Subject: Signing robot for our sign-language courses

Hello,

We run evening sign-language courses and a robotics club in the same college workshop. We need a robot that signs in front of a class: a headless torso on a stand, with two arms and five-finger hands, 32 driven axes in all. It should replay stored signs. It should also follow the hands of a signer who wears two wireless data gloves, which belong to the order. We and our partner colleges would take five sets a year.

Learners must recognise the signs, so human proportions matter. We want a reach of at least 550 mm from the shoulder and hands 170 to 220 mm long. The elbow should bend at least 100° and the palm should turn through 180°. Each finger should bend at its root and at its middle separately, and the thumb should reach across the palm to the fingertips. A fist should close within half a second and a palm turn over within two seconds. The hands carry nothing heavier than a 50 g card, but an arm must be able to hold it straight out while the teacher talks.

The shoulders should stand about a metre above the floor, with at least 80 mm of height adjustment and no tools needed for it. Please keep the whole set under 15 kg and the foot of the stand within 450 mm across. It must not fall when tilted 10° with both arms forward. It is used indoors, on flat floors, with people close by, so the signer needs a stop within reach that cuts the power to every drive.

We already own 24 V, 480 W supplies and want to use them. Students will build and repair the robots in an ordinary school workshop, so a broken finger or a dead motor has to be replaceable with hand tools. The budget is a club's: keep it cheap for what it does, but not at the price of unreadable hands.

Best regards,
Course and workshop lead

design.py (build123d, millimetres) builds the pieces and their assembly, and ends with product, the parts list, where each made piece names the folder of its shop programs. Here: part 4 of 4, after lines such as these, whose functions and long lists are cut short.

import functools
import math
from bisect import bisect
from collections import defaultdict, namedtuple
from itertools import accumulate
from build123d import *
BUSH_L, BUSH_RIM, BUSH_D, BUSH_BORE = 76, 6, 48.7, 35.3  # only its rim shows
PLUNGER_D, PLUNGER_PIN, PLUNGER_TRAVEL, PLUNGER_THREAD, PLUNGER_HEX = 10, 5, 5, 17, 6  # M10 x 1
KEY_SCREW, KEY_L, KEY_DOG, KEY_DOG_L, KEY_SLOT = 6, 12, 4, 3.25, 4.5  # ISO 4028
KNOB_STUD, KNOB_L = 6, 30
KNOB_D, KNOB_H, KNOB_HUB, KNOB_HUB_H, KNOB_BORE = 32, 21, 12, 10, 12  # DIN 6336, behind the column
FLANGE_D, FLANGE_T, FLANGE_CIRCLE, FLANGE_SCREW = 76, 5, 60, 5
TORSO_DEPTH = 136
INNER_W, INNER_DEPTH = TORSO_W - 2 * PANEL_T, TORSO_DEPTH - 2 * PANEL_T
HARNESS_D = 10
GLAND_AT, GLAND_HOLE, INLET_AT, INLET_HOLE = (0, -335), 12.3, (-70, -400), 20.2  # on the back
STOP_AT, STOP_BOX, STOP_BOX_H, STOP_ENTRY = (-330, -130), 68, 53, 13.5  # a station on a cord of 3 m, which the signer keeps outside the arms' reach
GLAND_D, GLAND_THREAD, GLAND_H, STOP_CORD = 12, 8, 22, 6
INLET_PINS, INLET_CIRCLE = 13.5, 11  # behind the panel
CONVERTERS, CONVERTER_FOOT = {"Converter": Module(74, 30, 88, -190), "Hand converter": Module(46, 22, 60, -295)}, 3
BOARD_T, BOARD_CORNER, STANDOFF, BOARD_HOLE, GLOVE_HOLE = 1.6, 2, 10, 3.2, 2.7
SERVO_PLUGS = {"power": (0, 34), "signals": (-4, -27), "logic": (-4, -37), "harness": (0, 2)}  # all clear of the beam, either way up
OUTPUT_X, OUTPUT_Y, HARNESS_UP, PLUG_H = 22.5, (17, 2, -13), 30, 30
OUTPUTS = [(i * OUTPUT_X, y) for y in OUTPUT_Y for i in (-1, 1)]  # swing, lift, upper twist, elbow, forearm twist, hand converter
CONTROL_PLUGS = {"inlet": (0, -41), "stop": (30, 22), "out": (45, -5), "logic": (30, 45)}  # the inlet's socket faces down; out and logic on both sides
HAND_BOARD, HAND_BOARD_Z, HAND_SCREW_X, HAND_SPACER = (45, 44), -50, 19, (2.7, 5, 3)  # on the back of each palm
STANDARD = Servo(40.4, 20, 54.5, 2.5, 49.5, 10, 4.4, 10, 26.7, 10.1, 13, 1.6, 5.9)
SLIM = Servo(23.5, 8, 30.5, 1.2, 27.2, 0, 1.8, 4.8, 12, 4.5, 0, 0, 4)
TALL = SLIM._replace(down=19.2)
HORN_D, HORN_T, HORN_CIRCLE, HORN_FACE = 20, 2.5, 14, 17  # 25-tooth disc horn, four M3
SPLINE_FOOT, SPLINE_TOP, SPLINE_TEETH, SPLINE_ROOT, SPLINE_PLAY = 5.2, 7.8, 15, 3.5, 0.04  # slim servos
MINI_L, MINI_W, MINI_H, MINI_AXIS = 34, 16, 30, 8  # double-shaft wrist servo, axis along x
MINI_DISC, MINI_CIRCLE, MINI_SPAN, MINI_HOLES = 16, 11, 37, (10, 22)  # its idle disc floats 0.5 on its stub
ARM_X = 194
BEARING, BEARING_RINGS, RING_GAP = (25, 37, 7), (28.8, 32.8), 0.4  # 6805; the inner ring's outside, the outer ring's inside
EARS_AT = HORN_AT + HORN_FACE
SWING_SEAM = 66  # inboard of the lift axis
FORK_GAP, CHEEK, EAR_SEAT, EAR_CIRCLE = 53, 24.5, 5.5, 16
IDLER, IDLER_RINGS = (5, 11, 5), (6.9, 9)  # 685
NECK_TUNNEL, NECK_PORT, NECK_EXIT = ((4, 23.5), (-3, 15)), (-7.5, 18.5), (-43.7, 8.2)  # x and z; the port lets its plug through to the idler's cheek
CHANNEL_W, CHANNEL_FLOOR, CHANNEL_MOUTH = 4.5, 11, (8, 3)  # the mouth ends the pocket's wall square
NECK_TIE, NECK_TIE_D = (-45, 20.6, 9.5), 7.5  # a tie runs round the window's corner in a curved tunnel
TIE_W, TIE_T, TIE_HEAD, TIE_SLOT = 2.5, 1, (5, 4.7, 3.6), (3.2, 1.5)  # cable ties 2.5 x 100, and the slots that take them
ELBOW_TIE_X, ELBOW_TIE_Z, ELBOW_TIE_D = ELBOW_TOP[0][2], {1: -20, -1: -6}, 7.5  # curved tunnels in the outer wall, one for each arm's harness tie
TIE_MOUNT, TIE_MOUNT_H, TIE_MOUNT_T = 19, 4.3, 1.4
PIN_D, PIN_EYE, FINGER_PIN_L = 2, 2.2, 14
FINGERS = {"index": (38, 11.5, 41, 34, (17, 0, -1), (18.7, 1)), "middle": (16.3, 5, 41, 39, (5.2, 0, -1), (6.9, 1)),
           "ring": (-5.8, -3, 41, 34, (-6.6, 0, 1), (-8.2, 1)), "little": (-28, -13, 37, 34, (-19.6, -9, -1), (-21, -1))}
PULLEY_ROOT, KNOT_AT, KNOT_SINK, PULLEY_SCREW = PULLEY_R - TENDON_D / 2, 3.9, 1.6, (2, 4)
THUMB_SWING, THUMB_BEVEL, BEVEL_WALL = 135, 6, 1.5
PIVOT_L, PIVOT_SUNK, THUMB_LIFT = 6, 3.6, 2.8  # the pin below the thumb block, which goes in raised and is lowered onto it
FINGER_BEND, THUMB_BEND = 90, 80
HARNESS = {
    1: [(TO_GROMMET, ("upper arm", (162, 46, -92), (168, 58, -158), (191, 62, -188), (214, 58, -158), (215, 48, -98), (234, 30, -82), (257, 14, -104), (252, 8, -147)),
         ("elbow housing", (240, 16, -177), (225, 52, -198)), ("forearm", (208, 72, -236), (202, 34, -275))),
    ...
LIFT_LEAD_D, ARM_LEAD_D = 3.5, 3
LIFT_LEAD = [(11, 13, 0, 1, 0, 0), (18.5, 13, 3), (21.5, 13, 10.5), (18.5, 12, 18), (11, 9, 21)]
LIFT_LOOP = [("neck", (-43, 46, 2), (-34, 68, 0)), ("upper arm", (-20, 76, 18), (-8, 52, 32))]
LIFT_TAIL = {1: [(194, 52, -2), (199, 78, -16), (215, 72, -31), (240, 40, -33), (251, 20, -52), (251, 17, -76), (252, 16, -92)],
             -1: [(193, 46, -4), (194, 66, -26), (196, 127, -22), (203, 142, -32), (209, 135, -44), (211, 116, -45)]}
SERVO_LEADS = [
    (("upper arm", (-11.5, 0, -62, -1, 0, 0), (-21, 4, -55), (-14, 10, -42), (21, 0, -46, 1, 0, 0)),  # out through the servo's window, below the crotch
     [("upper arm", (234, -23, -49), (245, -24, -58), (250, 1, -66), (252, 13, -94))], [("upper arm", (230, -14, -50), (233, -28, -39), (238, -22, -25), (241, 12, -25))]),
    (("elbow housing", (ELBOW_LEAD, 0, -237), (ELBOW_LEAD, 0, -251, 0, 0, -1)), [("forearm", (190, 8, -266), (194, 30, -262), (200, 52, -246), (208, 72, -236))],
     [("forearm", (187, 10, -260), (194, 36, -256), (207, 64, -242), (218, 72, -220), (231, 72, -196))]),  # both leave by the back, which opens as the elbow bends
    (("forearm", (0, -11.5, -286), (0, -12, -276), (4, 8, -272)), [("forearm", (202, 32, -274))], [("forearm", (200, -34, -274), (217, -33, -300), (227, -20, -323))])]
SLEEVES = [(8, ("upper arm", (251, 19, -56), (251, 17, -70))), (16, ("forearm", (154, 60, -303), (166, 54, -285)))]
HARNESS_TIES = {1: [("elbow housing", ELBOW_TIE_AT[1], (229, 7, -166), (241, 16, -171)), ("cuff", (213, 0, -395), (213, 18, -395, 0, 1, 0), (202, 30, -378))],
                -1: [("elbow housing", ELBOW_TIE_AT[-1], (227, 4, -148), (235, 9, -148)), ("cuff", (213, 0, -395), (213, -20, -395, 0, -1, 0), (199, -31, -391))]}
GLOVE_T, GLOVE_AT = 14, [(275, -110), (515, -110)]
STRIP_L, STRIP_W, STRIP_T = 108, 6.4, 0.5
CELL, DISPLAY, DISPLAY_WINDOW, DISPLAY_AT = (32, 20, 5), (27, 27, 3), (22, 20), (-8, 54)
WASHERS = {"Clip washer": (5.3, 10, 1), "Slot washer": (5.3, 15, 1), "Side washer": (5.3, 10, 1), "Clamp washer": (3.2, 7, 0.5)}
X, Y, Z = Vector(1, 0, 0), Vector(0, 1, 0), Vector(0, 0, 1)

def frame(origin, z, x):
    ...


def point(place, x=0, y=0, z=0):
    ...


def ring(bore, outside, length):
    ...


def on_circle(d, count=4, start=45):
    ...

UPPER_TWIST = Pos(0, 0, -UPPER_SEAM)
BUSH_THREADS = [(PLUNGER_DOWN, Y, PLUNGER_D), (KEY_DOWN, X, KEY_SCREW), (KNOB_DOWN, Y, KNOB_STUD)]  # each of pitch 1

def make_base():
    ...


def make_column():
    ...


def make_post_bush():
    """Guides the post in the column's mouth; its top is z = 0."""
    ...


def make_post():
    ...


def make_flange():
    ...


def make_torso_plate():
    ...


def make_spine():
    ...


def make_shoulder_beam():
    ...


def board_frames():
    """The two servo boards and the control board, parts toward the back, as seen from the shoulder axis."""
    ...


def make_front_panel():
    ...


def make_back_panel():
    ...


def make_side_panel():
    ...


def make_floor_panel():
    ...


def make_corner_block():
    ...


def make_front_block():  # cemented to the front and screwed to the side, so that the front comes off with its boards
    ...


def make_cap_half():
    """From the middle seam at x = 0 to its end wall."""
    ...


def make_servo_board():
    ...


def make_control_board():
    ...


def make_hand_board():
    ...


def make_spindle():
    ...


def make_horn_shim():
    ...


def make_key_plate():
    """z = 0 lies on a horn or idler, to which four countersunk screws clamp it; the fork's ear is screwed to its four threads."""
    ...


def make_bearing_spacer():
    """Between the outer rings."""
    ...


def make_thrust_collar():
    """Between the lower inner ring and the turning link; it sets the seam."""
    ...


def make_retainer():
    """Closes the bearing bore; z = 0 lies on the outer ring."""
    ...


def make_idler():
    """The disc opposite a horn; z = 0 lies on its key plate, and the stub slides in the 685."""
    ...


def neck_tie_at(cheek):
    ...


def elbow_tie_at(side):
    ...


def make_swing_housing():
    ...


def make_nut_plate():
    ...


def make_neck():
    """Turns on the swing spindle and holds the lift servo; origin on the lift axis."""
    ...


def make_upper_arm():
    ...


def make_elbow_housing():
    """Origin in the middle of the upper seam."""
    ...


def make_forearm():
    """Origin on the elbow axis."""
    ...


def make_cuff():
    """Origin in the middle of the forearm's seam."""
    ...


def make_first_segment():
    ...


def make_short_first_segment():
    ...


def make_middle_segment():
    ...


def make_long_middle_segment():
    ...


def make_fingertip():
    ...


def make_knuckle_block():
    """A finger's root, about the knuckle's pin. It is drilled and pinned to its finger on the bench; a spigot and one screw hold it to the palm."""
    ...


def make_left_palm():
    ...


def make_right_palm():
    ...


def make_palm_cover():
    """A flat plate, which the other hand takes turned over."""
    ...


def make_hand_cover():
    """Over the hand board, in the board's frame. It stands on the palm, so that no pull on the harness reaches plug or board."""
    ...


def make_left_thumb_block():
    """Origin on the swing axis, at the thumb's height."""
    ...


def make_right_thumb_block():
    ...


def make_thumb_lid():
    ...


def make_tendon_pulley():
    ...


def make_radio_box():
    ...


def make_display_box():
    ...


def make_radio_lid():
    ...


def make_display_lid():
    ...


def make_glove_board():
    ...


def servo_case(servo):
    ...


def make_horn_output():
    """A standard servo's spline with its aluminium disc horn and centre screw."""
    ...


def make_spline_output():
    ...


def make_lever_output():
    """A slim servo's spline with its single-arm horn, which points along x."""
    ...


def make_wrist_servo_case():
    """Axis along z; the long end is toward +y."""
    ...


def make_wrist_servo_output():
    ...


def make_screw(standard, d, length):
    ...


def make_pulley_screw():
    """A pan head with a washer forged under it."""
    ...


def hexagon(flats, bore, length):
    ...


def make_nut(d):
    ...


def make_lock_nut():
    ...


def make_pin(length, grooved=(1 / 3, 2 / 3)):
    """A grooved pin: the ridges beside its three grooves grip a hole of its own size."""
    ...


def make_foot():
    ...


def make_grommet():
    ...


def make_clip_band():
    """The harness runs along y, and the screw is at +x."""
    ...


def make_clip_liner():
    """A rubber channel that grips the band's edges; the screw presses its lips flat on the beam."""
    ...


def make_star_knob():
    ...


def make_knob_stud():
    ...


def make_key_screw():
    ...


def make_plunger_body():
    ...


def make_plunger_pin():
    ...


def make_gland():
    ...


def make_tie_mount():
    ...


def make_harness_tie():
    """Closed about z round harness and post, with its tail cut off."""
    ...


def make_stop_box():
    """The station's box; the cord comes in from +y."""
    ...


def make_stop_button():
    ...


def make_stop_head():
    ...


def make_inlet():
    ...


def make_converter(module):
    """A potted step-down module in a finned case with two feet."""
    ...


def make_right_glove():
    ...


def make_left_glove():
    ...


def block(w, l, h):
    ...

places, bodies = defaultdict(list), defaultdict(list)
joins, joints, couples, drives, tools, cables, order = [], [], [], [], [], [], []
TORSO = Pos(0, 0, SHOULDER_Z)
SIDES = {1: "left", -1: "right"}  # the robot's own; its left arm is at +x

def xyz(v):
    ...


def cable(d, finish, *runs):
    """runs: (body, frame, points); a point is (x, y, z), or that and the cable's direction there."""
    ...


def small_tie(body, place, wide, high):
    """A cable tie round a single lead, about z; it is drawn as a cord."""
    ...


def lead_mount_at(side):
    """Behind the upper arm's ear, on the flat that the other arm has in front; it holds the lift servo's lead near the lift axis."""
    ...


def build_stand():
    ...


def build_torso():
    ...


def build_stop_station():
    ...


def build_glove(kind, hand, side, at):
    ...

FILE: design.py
def build_cables():
    servo_boards, control = board_frames()
    inner = lambda *points: ("frame", TORSO, points)

    def plug(place, at, into, high=12):
        """A cable's end in a plug that stands high above its board."""
        return "frame", TORSO * place, [(*at, BOARD_T + z, 0, 0, -into) for z in (high, 1)[::into]]

    for x, z in on_circle(INLET_CIRCLE):  # two pins a pole, the upper ones plus
        pole, y = math.copysign(3.6, -z) + x / 4, CONTROL_PLUGS["inlet"][1]
        cable(3, "red plastic" if z > 0 else "black plastic", inner((INLET_AT[0] + x, INNER_DEPTH / 2 - INLET_PINS, INLET_AT[1] + z, 0, -1, 0), (x - 45, -10, z - 408)),
              ("frame", TORSO * control, [(pole, y - 1.5 * PLUG_H, BOARD_T + 4, 0, 1, 0), (pole, y, BOARD_T + 2, 0, 1, 0)]))
    gland_x, gland_z, mouth = *GLAND_AT, STOP_AT[1] + STOP_BOX / 2
    split_at = (gland_x - 30, 36, gland_z + 4)
    cable(STOP_CORD, "black rubber", inner(split_at, *((gland_x, TORSO_DEPTH / 2 + y, gland_z, 0, 1, 0) for y in (-GLAND_THREAD, GLAND_H)), (gland_x, 120, gland_z - 40)),
          ("frame", Location(), [(0, 135, 200), (-15, 200, 16), (-110, 240, 3), (-270, 130, 3), *((STOP_AT[0], mouth + y, STOP_ENTRY, 0, -1, 0) for y in (GLAND_H, -GLAND_THREAD))]))  # its spare length is left out
    for i in (-1, 1):  # its two cores go out to the two contacts in series, and back
        cable(2, "red plastic", inner(split_at, (2 * i - 48, 0, -304)), plug(control, (CONTROL_PLUGS["stop"][0] - 1.25 * i, CONTROL_PLUGS["stop"][1]), 1))
    for side, who in SIDES.items():
        board = servo_boards[side]
        run = lambda link, *points: (f"{who} {link}" if link else "frame", TORSO, [(side * p[0], *p[1:3], *((side * p[3], *p[4:]) if p[3:] else ())) for p in points])
        own = lambda name: (-side * CONTROL_PLUGS[name][0], CONTROL_PLUGS[name][1])
        shoulder = TORSO * Location((side * ARM_X, 0, 0), (0, 0, 90 - 90 * side))
        turn = lambda link, *points: (f"{who} {link}", shoulder, points)
        power, logic = (point(board, *SERVO_PLUGS[name]).Z for name in ("power", "logic"))
        (big_in, big_out), (small_out, small_in) = ([module.z + i * module.side / 2 for i in (-1, 1)] for module in CONVERTERS.values())
        gathered = ("frame", TORSO * board, [(*SERVO_PLUGS["harness"], HARNESS_UP, 0, 0, 1)])
        cable(6, "red plastic", plug(control, own("out"), -1, 20), run("", (46, -5, -272), (22, 22, big_in, 0, 0, 1)))
        cable(8, "red plastic", run("", (22, 24, big_out, 0, 0, 1), (42, 28, -118), (66, 8, power * 0.85 - 18)), plug(board, SERVO_PLUGS["power"], 1, PLUG_H))
        cable(4, "grey plastic", plug(control, own("logic"), -1), run("", (56, -24, -232), (60, -20, logic / 2 - 116)), plug(board, SERVO_PLUGS["logic"], 1))
        cable(3.5, "black rubber", run("", (ARM_X - SWING_SEAM - EARS_AT - STANDARD.down + 4, 0, -STANDARD.axis - 2, 0, 0, -1), (52, -28, -32), (48, -32, -64)), plug(board, OUTPUTS[0], 1, 18))
        for d, socket in zip((3.5, 3, 3, 3, 5), (*OUTPUTS[1:5], SERVO_PLUGS["signals"])):
            cable(d, "black rubber", plug(board, socket, -1), gathered)
        cable(4, "red plastic", plug(board, OUTPUTS[5], -1, 20), run("", (96, -14, -170), (62, -12, -246), (22, -19, small_in, 0, 0, -1)))
        cable(5, "red plastic", run("", (22, 19, small_out, 0, 0, -1), (46, 22, -338), (76, 12, -290), (82, 0, -160)), gathered)
        for runs in HARNESS[side]:
            cable(HARNESS_D, "black rubber", gathered, *(run(*r) for r in runs))
        for d, sleeve in SLEEVES if side > 0 else []:
            cable(d, "black plastic", run(*sleeve))
        for tie in HARNESS_TIES[side]:
            cable(2.5, "black plastic", run(*tie))
        for first, *rest in SERVO_LEADS:
            cable(ARM_LEAD_D, "black rubber", turn(*first), *(run(*r) for r in rest[side < 0]))
        (port_x, port_z), (exit_x, exit_z), sunk = NECK_PORT, NECK_EXIT, CHANNEL_FLOOR + CHANNEL_W / 2
        down = Vector(exit_x - port_x, 0, exit_z - port_z).normalized()
        bend = Vector(exit_x, side * sunk, exit_z) - down * 3 * LIFT_LEAD_D
        mount, over = shoulder * lead_mount_at(side), TIE_MOUNT_H + LIFT_LEAD_D / 2
        cable(LIFT_LEAD_D, "black rubber", turn("neck", *LIFT_LEAD, (port_x, side * sunk, port_z, *down), (*bend, *down), (exit_x, side * CHEEK, exit_z, 0, side, 0)),
              *(turn(link, *((x, side * y, z) for x, y, z in points)) for link, *points in LIFT_LOOP),
              (f"{who} upper arm", mount, [(0, 0, over, 0, -1, 0)]), run("upper arm", *LIFT_TAIL[side]))
        small_tie(f"{who} neck", shoulder * neck_tie_at(side), NECK_TIE_D + TIE_T, NECK_TIE_D + TIE_T)
        small_tie(f"{who} elbow housing", shoulder * UPPER_TWIST * elbow_tie_at(side), ELBOW_TIE_D + TIE_T, ELBOW_TIE_D + TIE_T)
        small_tie(f"{who} upper arm", mount * frame((0, 0, TIE_MOUNT_H + TIE_T), Y, X), TIE_MOUNT - 3, LIFT_LEAD_D + 2.5 * TIE_T)


def made(folder, material, finish, *threads):
    return {"folder": folder, "material": material, "finish": finish, **({"threads": list(threads)} if threads else {})}


def bought(name, material, finish, grams, *threads, **more):
    return {"bought": name, "material": material, "finish": finish, "grams": grams, **({"threads": list(threads)} if threads else {}), **more}


def both(**angles):
    return {f"{who} {joint.replace('_', ' ')}": angle for who in SIDES.values() for joint, angle in angles.items()}


def closed(who, *fingers, angle=FINGER_BEND):
    return {f"{who} {finger} {joint}": angle for finger in fingers for joint in ("knuckle", "curl")}


def thread(d, pitch, start, end, male=False):
    return {"male": male, "d": d, "pitch": pitch, "from": list(start), "to": list(end)}


GREY, BLACK, WHITE, ANODISED = "#9c9c9c plastic", "black plastic", "white plastic", "black anodised"
HORN_THREADS = [thread(3, 0.5, (x, y, HORN_FACE), (x, y, HORN_FACE - HORN_T)) for x, y in on_circle(HORN_CIRCLE)]
SPLINE_THREAD = thread(2, 0.4, (0, 0, SPLINE_TOP), (0, 0, SPLINE_TOP - 4))
SHOULDER_SERVO = "hobby servo standard size, brushless, aluminium case, steel gears, 270 deg, 10 N m at 12 V, 4 A, with disc horn"
ARM_SERVO = "hobby servo standard size, digital, aluminium case, steel gears, 270 deg, 4 N m at 12 V, 1.8 A, with disc horn"
WRIST_SERVO = "hobby servo mini, double shaft, metal gears, 180 deg, 0.9 N m at 6 V, 1.5 A"
FINGER_SERVO = "hobby servo slim 8 mm, metal gears, 270 deg, 0.35 N m at 6 V, 0.9 A"
THUMB_SERVO_NAME = "hobby servo slim 8 mm, tall case, metal gears, 180 deg, 0.35 N m at 6 V, 0.9 A, with single-arm horn"
CLIP = "P-clip 10 mm, band 12 wide, rubber-lined steel, M5"
STOP = "emergency stop station, latching mushroom 22 mm in a yellow box, two NC contacts, 24 V 3 A"
PLUNGER = "index plunger M10x1, pin 5, travel 5, no rest position"
INLET = "DC power inlet socket, 24 V, round panel connector M20 with 4 pins of 10 A"
# The machine screws of the frame, the joints and the pulleys are bought with a nylon locking patch, which the standards' names don't say
SCREWS = {"Flange screw": ("ISO7380", FLANGE_SCREW, 10), "Floor screw": ("ISO7380", 4, 8), "Spine screw": ("ISO10642", 5, 20), "Beam screw": ("ISO7380", 5, 35),
          "Housing screw": ("ISO7380", 5, 40), "Side screw": ("ISO7380", 5, 16), "Panel screw": ("ISO7380", 3, 8), "Board screw": ("ISO7380", 3, 6),
          "Cap screw": ("ISO4762", 3, 12), "Servo screw": ("TAPPING", 3.5, 9.5), "Spindle screw": ("ISO4762", 3, 6), "Cross bolt": ("ISO4762", 3, 35),
          "Horn screw": ("ISO7380", 3, 8), "Cover screw": ("TAPPING", 2.2, 9.5), "Wrist servo screw": ("ISO7045", 2, 8), "Wrist screw": ("ISO7045", 2, 8),
          "Finger servo screw": ("TAPPING", 1.7, 6), "Thumb screw": ("ISO7045", 2, 6), "Glove screw": ("TAPPING", 2.2, 6.5),
          "Back screw": ("ISO7380", 3, 10), "Front screw": ("ISO7380", 3, 10), "Key plate screw": ("ISO10642", 3, 6), "Clamp bolt": ("ISO4762", 3, 40), "Hand screw": ("TAPPING", 2.2, 9.5)}
BLACKENED = ("Flange screw", "Side screw", "Cap screw", "Servo screw", "Cross bolt", "Cover screw", "Wrist screw", "Wrist servo screw", "Thumb screw", "Front screw", "Clamp bolt", "Hand screw")

if __name__ == "__main__":
    build_stand()
    build_torso()
    gloves = [build_glove("radio", "Right", 1, GLOVE_AT[0]), build_glove("display", "Left", -1, GLOVE_AT[1])]
    station = build_stop_station()
    build_cables()

    def copies(name, piece):
        return [place * piece for place in places[name]]

    def screws(name):
        return copies(name, make_screw(*SCREWS[name]))

    assembly = Compound(children=[
        *copies("Base", make_base()),  # Base
        *copies("Column", make_column()),  # Column
        *copies("Post bush", make_post_bush()),  # Post bush
        *copies("Post", make_post()),  # Post
        *copies("Flange", make_flange()),  # Flange
        *copies("Torso plate", make_torso_plate()),  # Torso plate
        *copies("Spine", make_spine()),  # Spine
        *copies("Shoulder beam", make_shoulder_beam()),  # Shoulder beam
        *copies("Front panel", make_front_panel()),  # Front panel
        *copies("Back panel", make_back_panel()),  # Back panel
        *copies("Side panel", make_side_panel()),  # Side panel
        *copies("Floor panel", make_floor_panel()),  # Floor panel
        *copies("Corner block", make_corner_block()),  # Corner block
        *copies("Front block", make_front_block()),  # Front block
        *copies("Cap half", make_cap_half()),  # Cap half
        *copies("Servo board", make_servo_board()),  # Servo board
        *copies("Control board", make_control_board()),  # Control board
        *copies("Hand board", make_hand_board()),  # Hand board
        *copies("Swing housing", make_swing_housing()),  # Swing housing
        *copies("Nut plate", make_nut_plate()),  # Nut plate
        *copies("Neck", make_neck()),  # Neck
        *copies("Upper arm", make_upper_arm()),  # Upper arm
        *copies("Elbow housing", make_elbow_housing()),  # Elbow housing
        *copies("Forearm", make_forearm()),  # Forearm
        *copies("Cuff", make_cuff()),  # Cuff
        *copies("Spindle", make_spindle()),  # Spindle
        *copies("Bearing spacer", make_bearing_spacer()),  # Bearing spacer
        *copies("Retainer", make_retainer()),  # Retainer
        *copies("Thrust collar", make_thrust_collar()),  # Thrust collar
        *copies("Idler", make_idler()),  # Idler
        *copies("Horn shim", make_horn_shim()),  # Horn shim
        *copies("Key plate", make_key_plate()),  # Key plate
        *copies("Left palm", make_left_palm()),  # Left palm
        *copies("Right palm", make_right_palm()),  # Right palm
        *copies("Palm cover", make_palm_cover()),  # Palm cover
        *copies("Hand cover", make_hand_cover()),  # Hand cover
        *copies("Knuckle block", make_knuckle_block()),  # Knuckle block
        *copies("Left thumb block", make_left_thumb_block()),  # Left thumb block
        *copies("Right thumb block", make_right_thumb_block()),  # Right thumb block
        *copies("Thumb lid", make_thumb_lid()),  # Thumb lid
        *copies("First segment", make_first_segment()),  # First segment
        *copies("Short first segment", make_short_first_segment()),  # Short first segment
        *copies("Middle segment", make_middle_segment()),  # Middle segment
        *copies("Long middle segment", make_long_middle_segment()),  # Long middle segment
        *copies("Fingertip", make_fingertip()),  # Fingertip
        *copies("Tendon pulley", make_tendon_pulley()),  # Tendon pulley
        *copies("Radio box", make_radio_box()),  # Radio box
        *copies("Radio lid", make_radio_lid()),  # Radio lid
        *copies("Display box", make_display_box()),  # Display box
        *copies("Display lid", make_display_lid()),  # Display lid
        *copies("Glove board", make_glove_board()),  # Glove board
        *copies("Right glove", make_right_glove()),  # Right glove
        *copies("Left glove", make_left_glove()),  # Left glove
        *copies("Foot", make_foot()),  # Foot
        *copies("Grommet", make_grommet()),  # Grommet
        *copies("Star knob", make_star_knob()),  # Star knob
        *copies("Stop button", make_stop_button()),  # Stop button
        *copies("Stop box", make_stop_box()),  # Stop box
        *copies("Inlet", make_inlet()),  # Inlet
        *copies("Converter", make_converter(CONVERTERS["Converter"])),  # Converter
        *copies("Hand converter", make_converter(CONVERTERS["Hand converter"])),  # Hand converter
        *copies("Wrist servo case", make_wrist_servo_case()),  # Wrist servo case
        *copies("Wrist servo output", make_wrist_servo_output()),  # Wrist servo output
        *copies("Shoulder servo case", servo_case(STANDARD)),  # Shoulder servo case
        *copies("Shoulder servo output", make_horn_output()),  # Shoulder servo output
        *copies("Arm servo case", servo_case(STANDARD)),  # Arm servo case
        *copies("Arm servo output", make_horn_output()),  # Arm servo output
        *copies("Finger servo case", servo_case(SLIM)),  # Finger servo case
        *copies("Finger servo output", make_spline_output()),  # Finger servo output
        *copies("Thumb servo case", servo_case(TALL)),  # Thumb servo case
        *copies("Thumb servo output", make_lever_output()),  # Thumb servo output
        *copies("Main bearing outer ring", ring(BEARING_RINGS[0] + RING_GAP, *BEARING[1:])),  # Main bearing outer ring
        *copies("Main bearing inner ring", ring(BEARING[0], BEARING_RINGS[0], BEARING[2])),  # Main bearing inner ring
        *copies("Idler bearing outer ring", ring(IDLER_RINGS[0] + RING_GAP, *IDLER[1:])),  # Idler bearing outer ring
        *copies("Idler bearing inner ring", ring(IDLER[0], IDLER_RINGS[0], IDLER[2])),  # Idler bearing inner ring
        *copies("Finger pin", make_pin(FINGER_PIN_L)),  # Finger pin
        *copies("Thumb pivot", make_pin(PIVOT_L, (0, 1 / 2))),  # Thumb pivot
        *copies("Cross nut", make_lock_nut()),  # Cross nut
        *copies("Converter nut", make_nut(5)),  # Converter nut
        *copies("Standoff", hexagon(5.5, 3, STANDOFF)),  # Standoff
        *copies("Gland", make_gland()),  # Gland
        *copies("Gland nut", make_nut(GLAND_D)),  # Gland nut
        *copies("Inlet nut", hexagon(23, 20, 2)),  # Inlet nut
        *copies("Bend strip", block(STRIP_L, STRIP_W, STRIP_T)),  # Bend strip
        *copies("Cell", block(*CELL)),  # Cell
        *copies("Display", block(*DISPLAY)),  # Display
        *copies("Stop head", make_stop_head()),  # Stop head
        *copies("Knob stud", make_knob_stud()),  # Knob stud
        *copies("Key screw", make_key_screw()),  # Key screw
        *copies("Plunger body", make_plunger_body()),  # Plunger body
        *copies("Plunger pin", make_plunger_pin()),  # Plunger pin
        *copies("Plunger nut", make_nut(PLUNGER_D)),  # Plunger nut
        *copies("Tie mount", make_tie_mount()),  # Tie mount
        *copies("Harness tie", make_harness_tie()),  # Harness tie
        *copies("Hand spacer", ring(*HAND_SPACER)),  # Hand spacer
        *copies("Clip band", make_clip_band()),  # Clip band
        *copies("Clip liner", make_clip_liner()),  # Clip liner
        *copies("Pulley screw", make_pulley_screw()),  # Pulley screw
        *copies("Clip washer", ring(*WASHERS["Clip washer"])),  # Clip washer
        *copies("Slot washer", ring(*WASHERS["Slot washer"])),  # Slot washer
        *copies("Side washer", ring(*WASHERS["Side washer"])),  # Side washer
        *copies("Clamp washer", ring(*WASHERS["Clamp washer"])),  # Clamp washer
        *screws("Flange screw"),  # Flange screw
        *screws("Floor screw"),  # Floor screw
        *screws("Spine screw"),  # Spine screw
        *screws("Beam screw"),  # Beam screw
        *screws("Housing screw"),  # Housing screw
        *screws("Side screw"),  # Side screw
        *screws("Panel screw"),  # Panel screw
        *screws("Board screw"),  # Board screw
        *screws("Cap screw"),  # Cap screw
        *screws("Servo screw"),  # Servo screw
        *screws("Spindle screw"),  # Spindle screw
        *screws("Cross bolt"),  # Cross bolt
        *screws("Horn screw"),  # Horn screw
        *screws("Cover screw"),  # Cover screw
        *screws("Wrist servo screw"),  # Wrist servo screw
        *screws("Wrist screw"),  # Wrist screw
        *screws("Finger servo screw"),  # Finger servo screw
        *screws("Thumb screw"),  # Thumb screw
        *screws("Glove screw"),  # Glove screw
        *screws("Back screw"),  # Back screw
        *screws("Front screw"),  # Front screw
        *screws("Key plate screw"),  # Key plate screw
        *screws("Clamp bolt"),  # Clamp bolt
        *screws("Hand screw"),  # Hand screw
    ])

    product = {
        "name": "Sign-language robot with data gloves",
        "yearly": 5,
        "pieces": {
            "Base": made("base", "mild steel S235", "black paint"),
            "Column": made("column", "mild steel S235", "black paint"),
            "Post bush": made("post_bush", "aluminium 6061-T6", ANODISED, *(
                thread(d, 1, xyz(out * BUSH_D / 2 - Z * down), xyz(out * BUSH_BORE / 2 - Z * down)) for down, out, d in BUSH_THREADS)),
            "Post": made("post", "mild steel S235", "black paint"),
            "Flange": made("flange", "mild steel S235", "black paint"),
            "Torso plate": made("torso_plate", "aluminium 6061-T6", ANODISED),
            "Spine": made("spine", "aluminium 6063-T6", "aluminium"),
            "Shoulder beam": made("shoulder_beam", "aluminium 6063-T6", "aluminium"),
            **{name: made(name.lower().replace(" ", "_"), "acrylic", "#0b0b0b plastic") for name in ("Front panel", "Back panel", "Side panel", "Floor panel", "Corner block", "Front block")},
            "Cap half": made("cap_half", "PLA", "#c4c4c4 plastic"),
            **{name: made(name.lower().replace(" ", "_"), "PETG", GREY) for name in (
                "Swing housing", "Neck", "Upper arm", "Elbow housing", "Forearm", "Cuff", "Retainer", "Bearing spacer", "Left palm", "Right palm", "Palm cover", "Hand cover", "Knuckle block",
                "Left thumb block", "Right thumb block", "Thumb lid", "First segment", "Short first segment", "Middle segment", "Long middle segment", "Fingertip")},
            "Thrust collar": made("thrust_collar", "PETG", BLACK),
            "Spindle": made("spindle", "aluminium 6061-T6", ANODISED),
            "Tendon pulley": made("tendon_pulley", "aluminium 6061-T6", "aluminium"),
            "Idler": made("idler", "aluminium 6061-T6", ANODISED),
            "Key plate": made("key_plate", "aluminium 6061-T6", ANODISED),
            "Nut plate": made("nut_plate", "mild steel S235", "zinc steel"),
            "Horn shim": made("horn_shim", "stainless steel 304", "stainless steel"),
            **{name: made(name.lower().replace(" ", "_"), "PLA", WHITE) for name in ("Radio box", "Radio lid", "Display box", "Display lid")},
            **{name: made(name.lower().replace(" ", "_"), "FR4", "green plastic") for name in ("Servo board", "Control board", "Hand board", "Glove board")},
            "Shoulder servo case": bought(SHOULDER_SERVO, "aluminium", BLACK, 85),
            "Shoulder servo output": bought(SHOULDER_SERVO, "aluminium", "blackened steel", 5, *HORN_THREADS),
            "Arm servo case": bought(ARM_SERVO, "aluminium", BLACK, 66),
            "Arm servo output": bought(ARM_SERVO, "aluminium", "blackened steel", 4, *HORN_THREADS),
            "Wrist servo case": bought(WRIST_SERVO, "pa6, glass-filled", BLACK, 26, *(
                thread(2, 0.4, (i * MINI_HOLES[0] / 2, MINI_HOLES[1], j * MINI_H / 2), (i * MINI_HOLES[0] / 2, MINI_HOLES[1], j * (MINI_H / 2 - 7))) for i in (-1, 1) for j in (-1, 1))),
            "Wrist servo output": bought(WRIST_SERVO, "aluminium", BLACK, 5, *(
                thread(2, 0.4, (x, y, j * MINI_SPAN / 2), (x, y, j * (MINI_H / 2 + 0.2))) for x, y in on_circle(MINI_CIRCLE) for j in (-1, 1))),
            "Finger servo case": bought(FINGER_SERVO, "aluminium", BLACK, 8.5),
            "Finger servo output": bought(FINGER_SERVO, "steel", "brass", 0.5, SPLINE_THREAD),
            "Thumb servo case": bought(THUMB_SERVO_NAME, "pa6, glass-filled", BLACK, 10),
            "Thumb servo output": bought(THUMB_SERVO_NAME, "steel", "blackened steel", 1.2, SPLINE_THREAD),
            **{f"Main bearing {part} ring": {"bought": "BEARING 6805"} for part in ("outer", "inner")},
            **{f"Idler bearing {part} ring": {"bought": "BEARING 685"} for part in ("outer", "inner")},
            **{name: {"bought": f"{standard} {'' if standard == 'TAPPING' else 'M'}{d}x{length}", **({"finish": "blackened steel"} if name in BLACKENED else {})}
               for name, (standard, d, length) in SCREWS.items()},
            "Cross nut": {"bought": "ISO10511 M3", "finish": "blackened steel"},
            "Pulley screw": bought("washer-head servo horn screw M2x4, head 5.5", "steel", "zinc steel", 0.2, thread(2, 0.4, (0, 0, 0), (0, 0, -PULLEY_SCREW[1]), True)),
            "Clip washer": {"bought": "ISO7089 M5"},
            "Side washer": {"bought": "ISO7089 M5", "finish": "blackened steel"},
            "Clamp washer": {"bought": "ISO7089 M3", "finish": "blackened steel"},
            "Hand spacer": bought("round spacer M2.5 x 3, bore 2.7, outside 5, nylon", "pa6", WHITE, 0.05),
            "Tie mount": bought("self-adhesive cable tie mount 19 x 19, four ways", "pa6", "#b4b4b4 plastic", 0.8),
            "Slot washer": bought("large or penny washer ISO7093 M5, 15 x 1, zinc steel", "mild steel", "zinc steel", 1.21),
            "Clip band": bought(CLIP, "zinc steel", "zinc steel", 5.4),
            "Clip liner": bought(CLIP, "rubber", "black rubber", 1.1, flexible=True),
            "Converter nut": {"bought": "ISO4032 M5"},
            "Harness tie": bought("cable tie 2.5 x 100, nylon, 80 N", "pa6", BLACK, 0.25, flexible=True),
            "Finger pin": bought("centre-grooved pin 2 x 14, DIN 1475", "stainless steel", "stainless steel", 0.35),
            "Thumb pivot": bought("half-length grooved pin 2 x 6, DIN 1472", "stainless steel", "stainless steel", 0.15),
            "Foot": {"bought": "FOOT 20x3"},
            "Standoff": bought("brass board standoff M3 x 10, tapped through", "brass", "brass", 1.76,
                               thread(3, 0.5, (0, 0, 0), (0, 0, 5)), thread(3, 0.5, (0, 0, STANDOFF), (0, 0, 5))),
            "Grommet": bought("rubber grommet for a 20 mm hole, 20 x 15, 3 mm panel", "rubber", "black rubber", 2.2, flexible=True),
            "Star knob": bought("star knob 32, M6 threaded bush, DIN 6336", "pa6, glass-filled", BLACK, 11, thread(KNOB_STUD, 1, (0, 0, 0), (0, 0, KNOB_BORE))),
            "Knob stud": {"bought": f"ROD M{KNOB_STUD}x{KNOB_L}"},
            "Key screw": bought("dog-point set screw M6x12, ISO 4028, with a locking patch", "steel", "blackened steel", 1.6, thread(KEY_SCREW, 1, (0, 0, 0), (0, 0, KEY_DOG_L + 1 - KEY_L), True)),
            "Plunger body": bought(PLUNGER, "steel", "blackened steel", 10, thread(PLUNGER_D, 1, (0, 0, -1), (0, 0, -PLUNGER_THREAD), True)),
            "Plunger pin": bought(PLUNGER, "steel", BLACK, 10),
            "Plunger nut": {"bought": f"ISO4035 M{PLUNGER_D}x1", "finish": "blackened steel"},
            "Stop box": bought(STOP, "PC", "yellow plastic", 130, thread(GLAND_D, 1.5, (0, STOP_BOX / 2, STOP_ENTRY), (0, STOP_BOX / 2 - GLAND_THREAD - 3, STOP_ENTRY))),
            "Stop button": bought(STOP, "pa6", BLACK, 14),
            "Stop head": bought(STOP, "pa6", "red plastic", 14),
            "Gland": {"bought": f"GLAND M{GLAND_D}"},
            "Gland nut": {"bought": f"ISO4035 M{GLAND_D}x1.5"},
            "Inlet": bought(INLET, "zinc alloy, nickel plated", "nickel", 19, thread(20, 1, (0, 0, 0), (0, 0, 13), True)),
            "Inlet nut": bought(INLET, "brass, nickel plated", "nickel", 2.4, thread(20, 1, (0, 0, 0), (0, 0, 2))),
            "Converter": bought("step-down converter module 24 V to 12 V, 20 A, 240 W, potted", "aluminium", "aluminium", 260),
            "Hand converter": bought("step-down converter module 12 V to 6 V, 12 A, 72 W, potted", "aluminium", "aluminium", 90),
            "Right glove": bought("stretch fabric glove, size 9, right", "fabric", "black fabric", 35),
            "Left glove": bought("stretch fabric glove, size 9, left", "fabric", "black fabric", 35),
            "Bend strip": bought("resistive bend sensor 4.5 inch, 10 to 30 kilohm", "PET", "#a8a48c plastic", 0.5, flexible=True),
            "Cell": bought("lithium pouch cell 502030, 3.7 V, 0.25 Ah, with a protection board that reads its own thermistor", "aluminium", "aluminium", 6),
            "Display": bought("OLED display module 0.96 inch, I2C, 3.3 V 20 mA", "glass", "#1d5f96 plastic", 4),
        },
        "bodies": dict(bodies),
        "joins": joins,
        "joints": joints,
        "couples": couples,
        "drives": drives,
        "tools": tools,
        # Rails: 24 V 20 A from an external 480 W supply at the inlet; on the control board a 15 A fuse and a relay for each side, whose coils
        # the stop station opens; 12 V 20 A from each converter to its servo board; 6 V 12 A from each hand converter to its hand board;
        # 3.3 V for the radio controller, and on each servo board for its pulse chip. Each servo has its own driver and position sensor.
        # Servo board, a blade fuse and a keyed socket for each output: channels 0 swing (in the torso) and 1 lift, 4 A on 0.5 mm2, fused 5 A;
        # 2 to 4 upper twist, elbow and forearm twist, 1.8 A on 0.34 mm2, fused 3 A; the hand converter, 6 A on 1 mm2, fused 7.5 A.
        # Hand board, one 16-way plug with 6 V on two cores of 0.75 mm2 a pole and eleven pulses, and a resettable fuse for each servo's own short lead:
        # 5 wrist (1.5 A at stall, fused 1.1 A), 6 to 15 fingers and thumb (0.9 A at stall, fused 0.75 A). Channels 1 to 15 run in the wrapped harnesses.
        # There are no brakes or fans: without power the arms swing down against their servos' gears, and a suppressor diode on each servo board takes what the motors then feed back.
        # Each glove: a 3.7 V cell, charged from USB, feeds its board, four bend strips and, on the left, the display.
        "cables": cables,
        "order": order,
        "beside": [*gloves, station],
        "show": [
            {"move": both(swing=35, lift=20, elbow=115, forearm_twist=170, wrist=-25), "seconds": 1.7},
            {"move": both(thumb_swing=THUMB_SWING, thumb_curl=30), "seconds": 0.7},
            {"move": both(thumb_swing=0, thumb_curl=0), "seconds": 0.7},
            {"move": {**both(upper_twist=-25), **closed("left", "middle", "ring"), **closed("right", "ring", "little"), "right thumb swing": 100}, "seconds": 1},  # "I love you", and "two"
            {"move": {**both(swing=40, lift=8, upper_twist=25, elbow=75, forearm_twist=90, wrist=25, thumb_swing=0), **closed("left", *FINGERS), **closed("right", *FINGERS)}, "seconds": 1.2},  # "good"
            {"move": both(thumb_curl=50), "seconds": 0.5},  # "thank you"
            {"move": {**both(swing=20, lift=95, upper_twist=-40, elbow=50, forearm_twist=30, wrist=-35, thumb_curl=0, thumb_swing=45),
                      **closed("left", *FINGERS, angle=0), **closed("right", *FINGERS, angle=0)}, "seconds": 1.3},  # "everyone"
            {"move": both(swing=0, lift=0, upper_twist=0, elbow=0, forearm_twist=0, wrist=0, thumb_swing=0), "seconds": 1.3}],
        "spec": {"grams": 12000, "volts": 24, "watts": 480},
    }
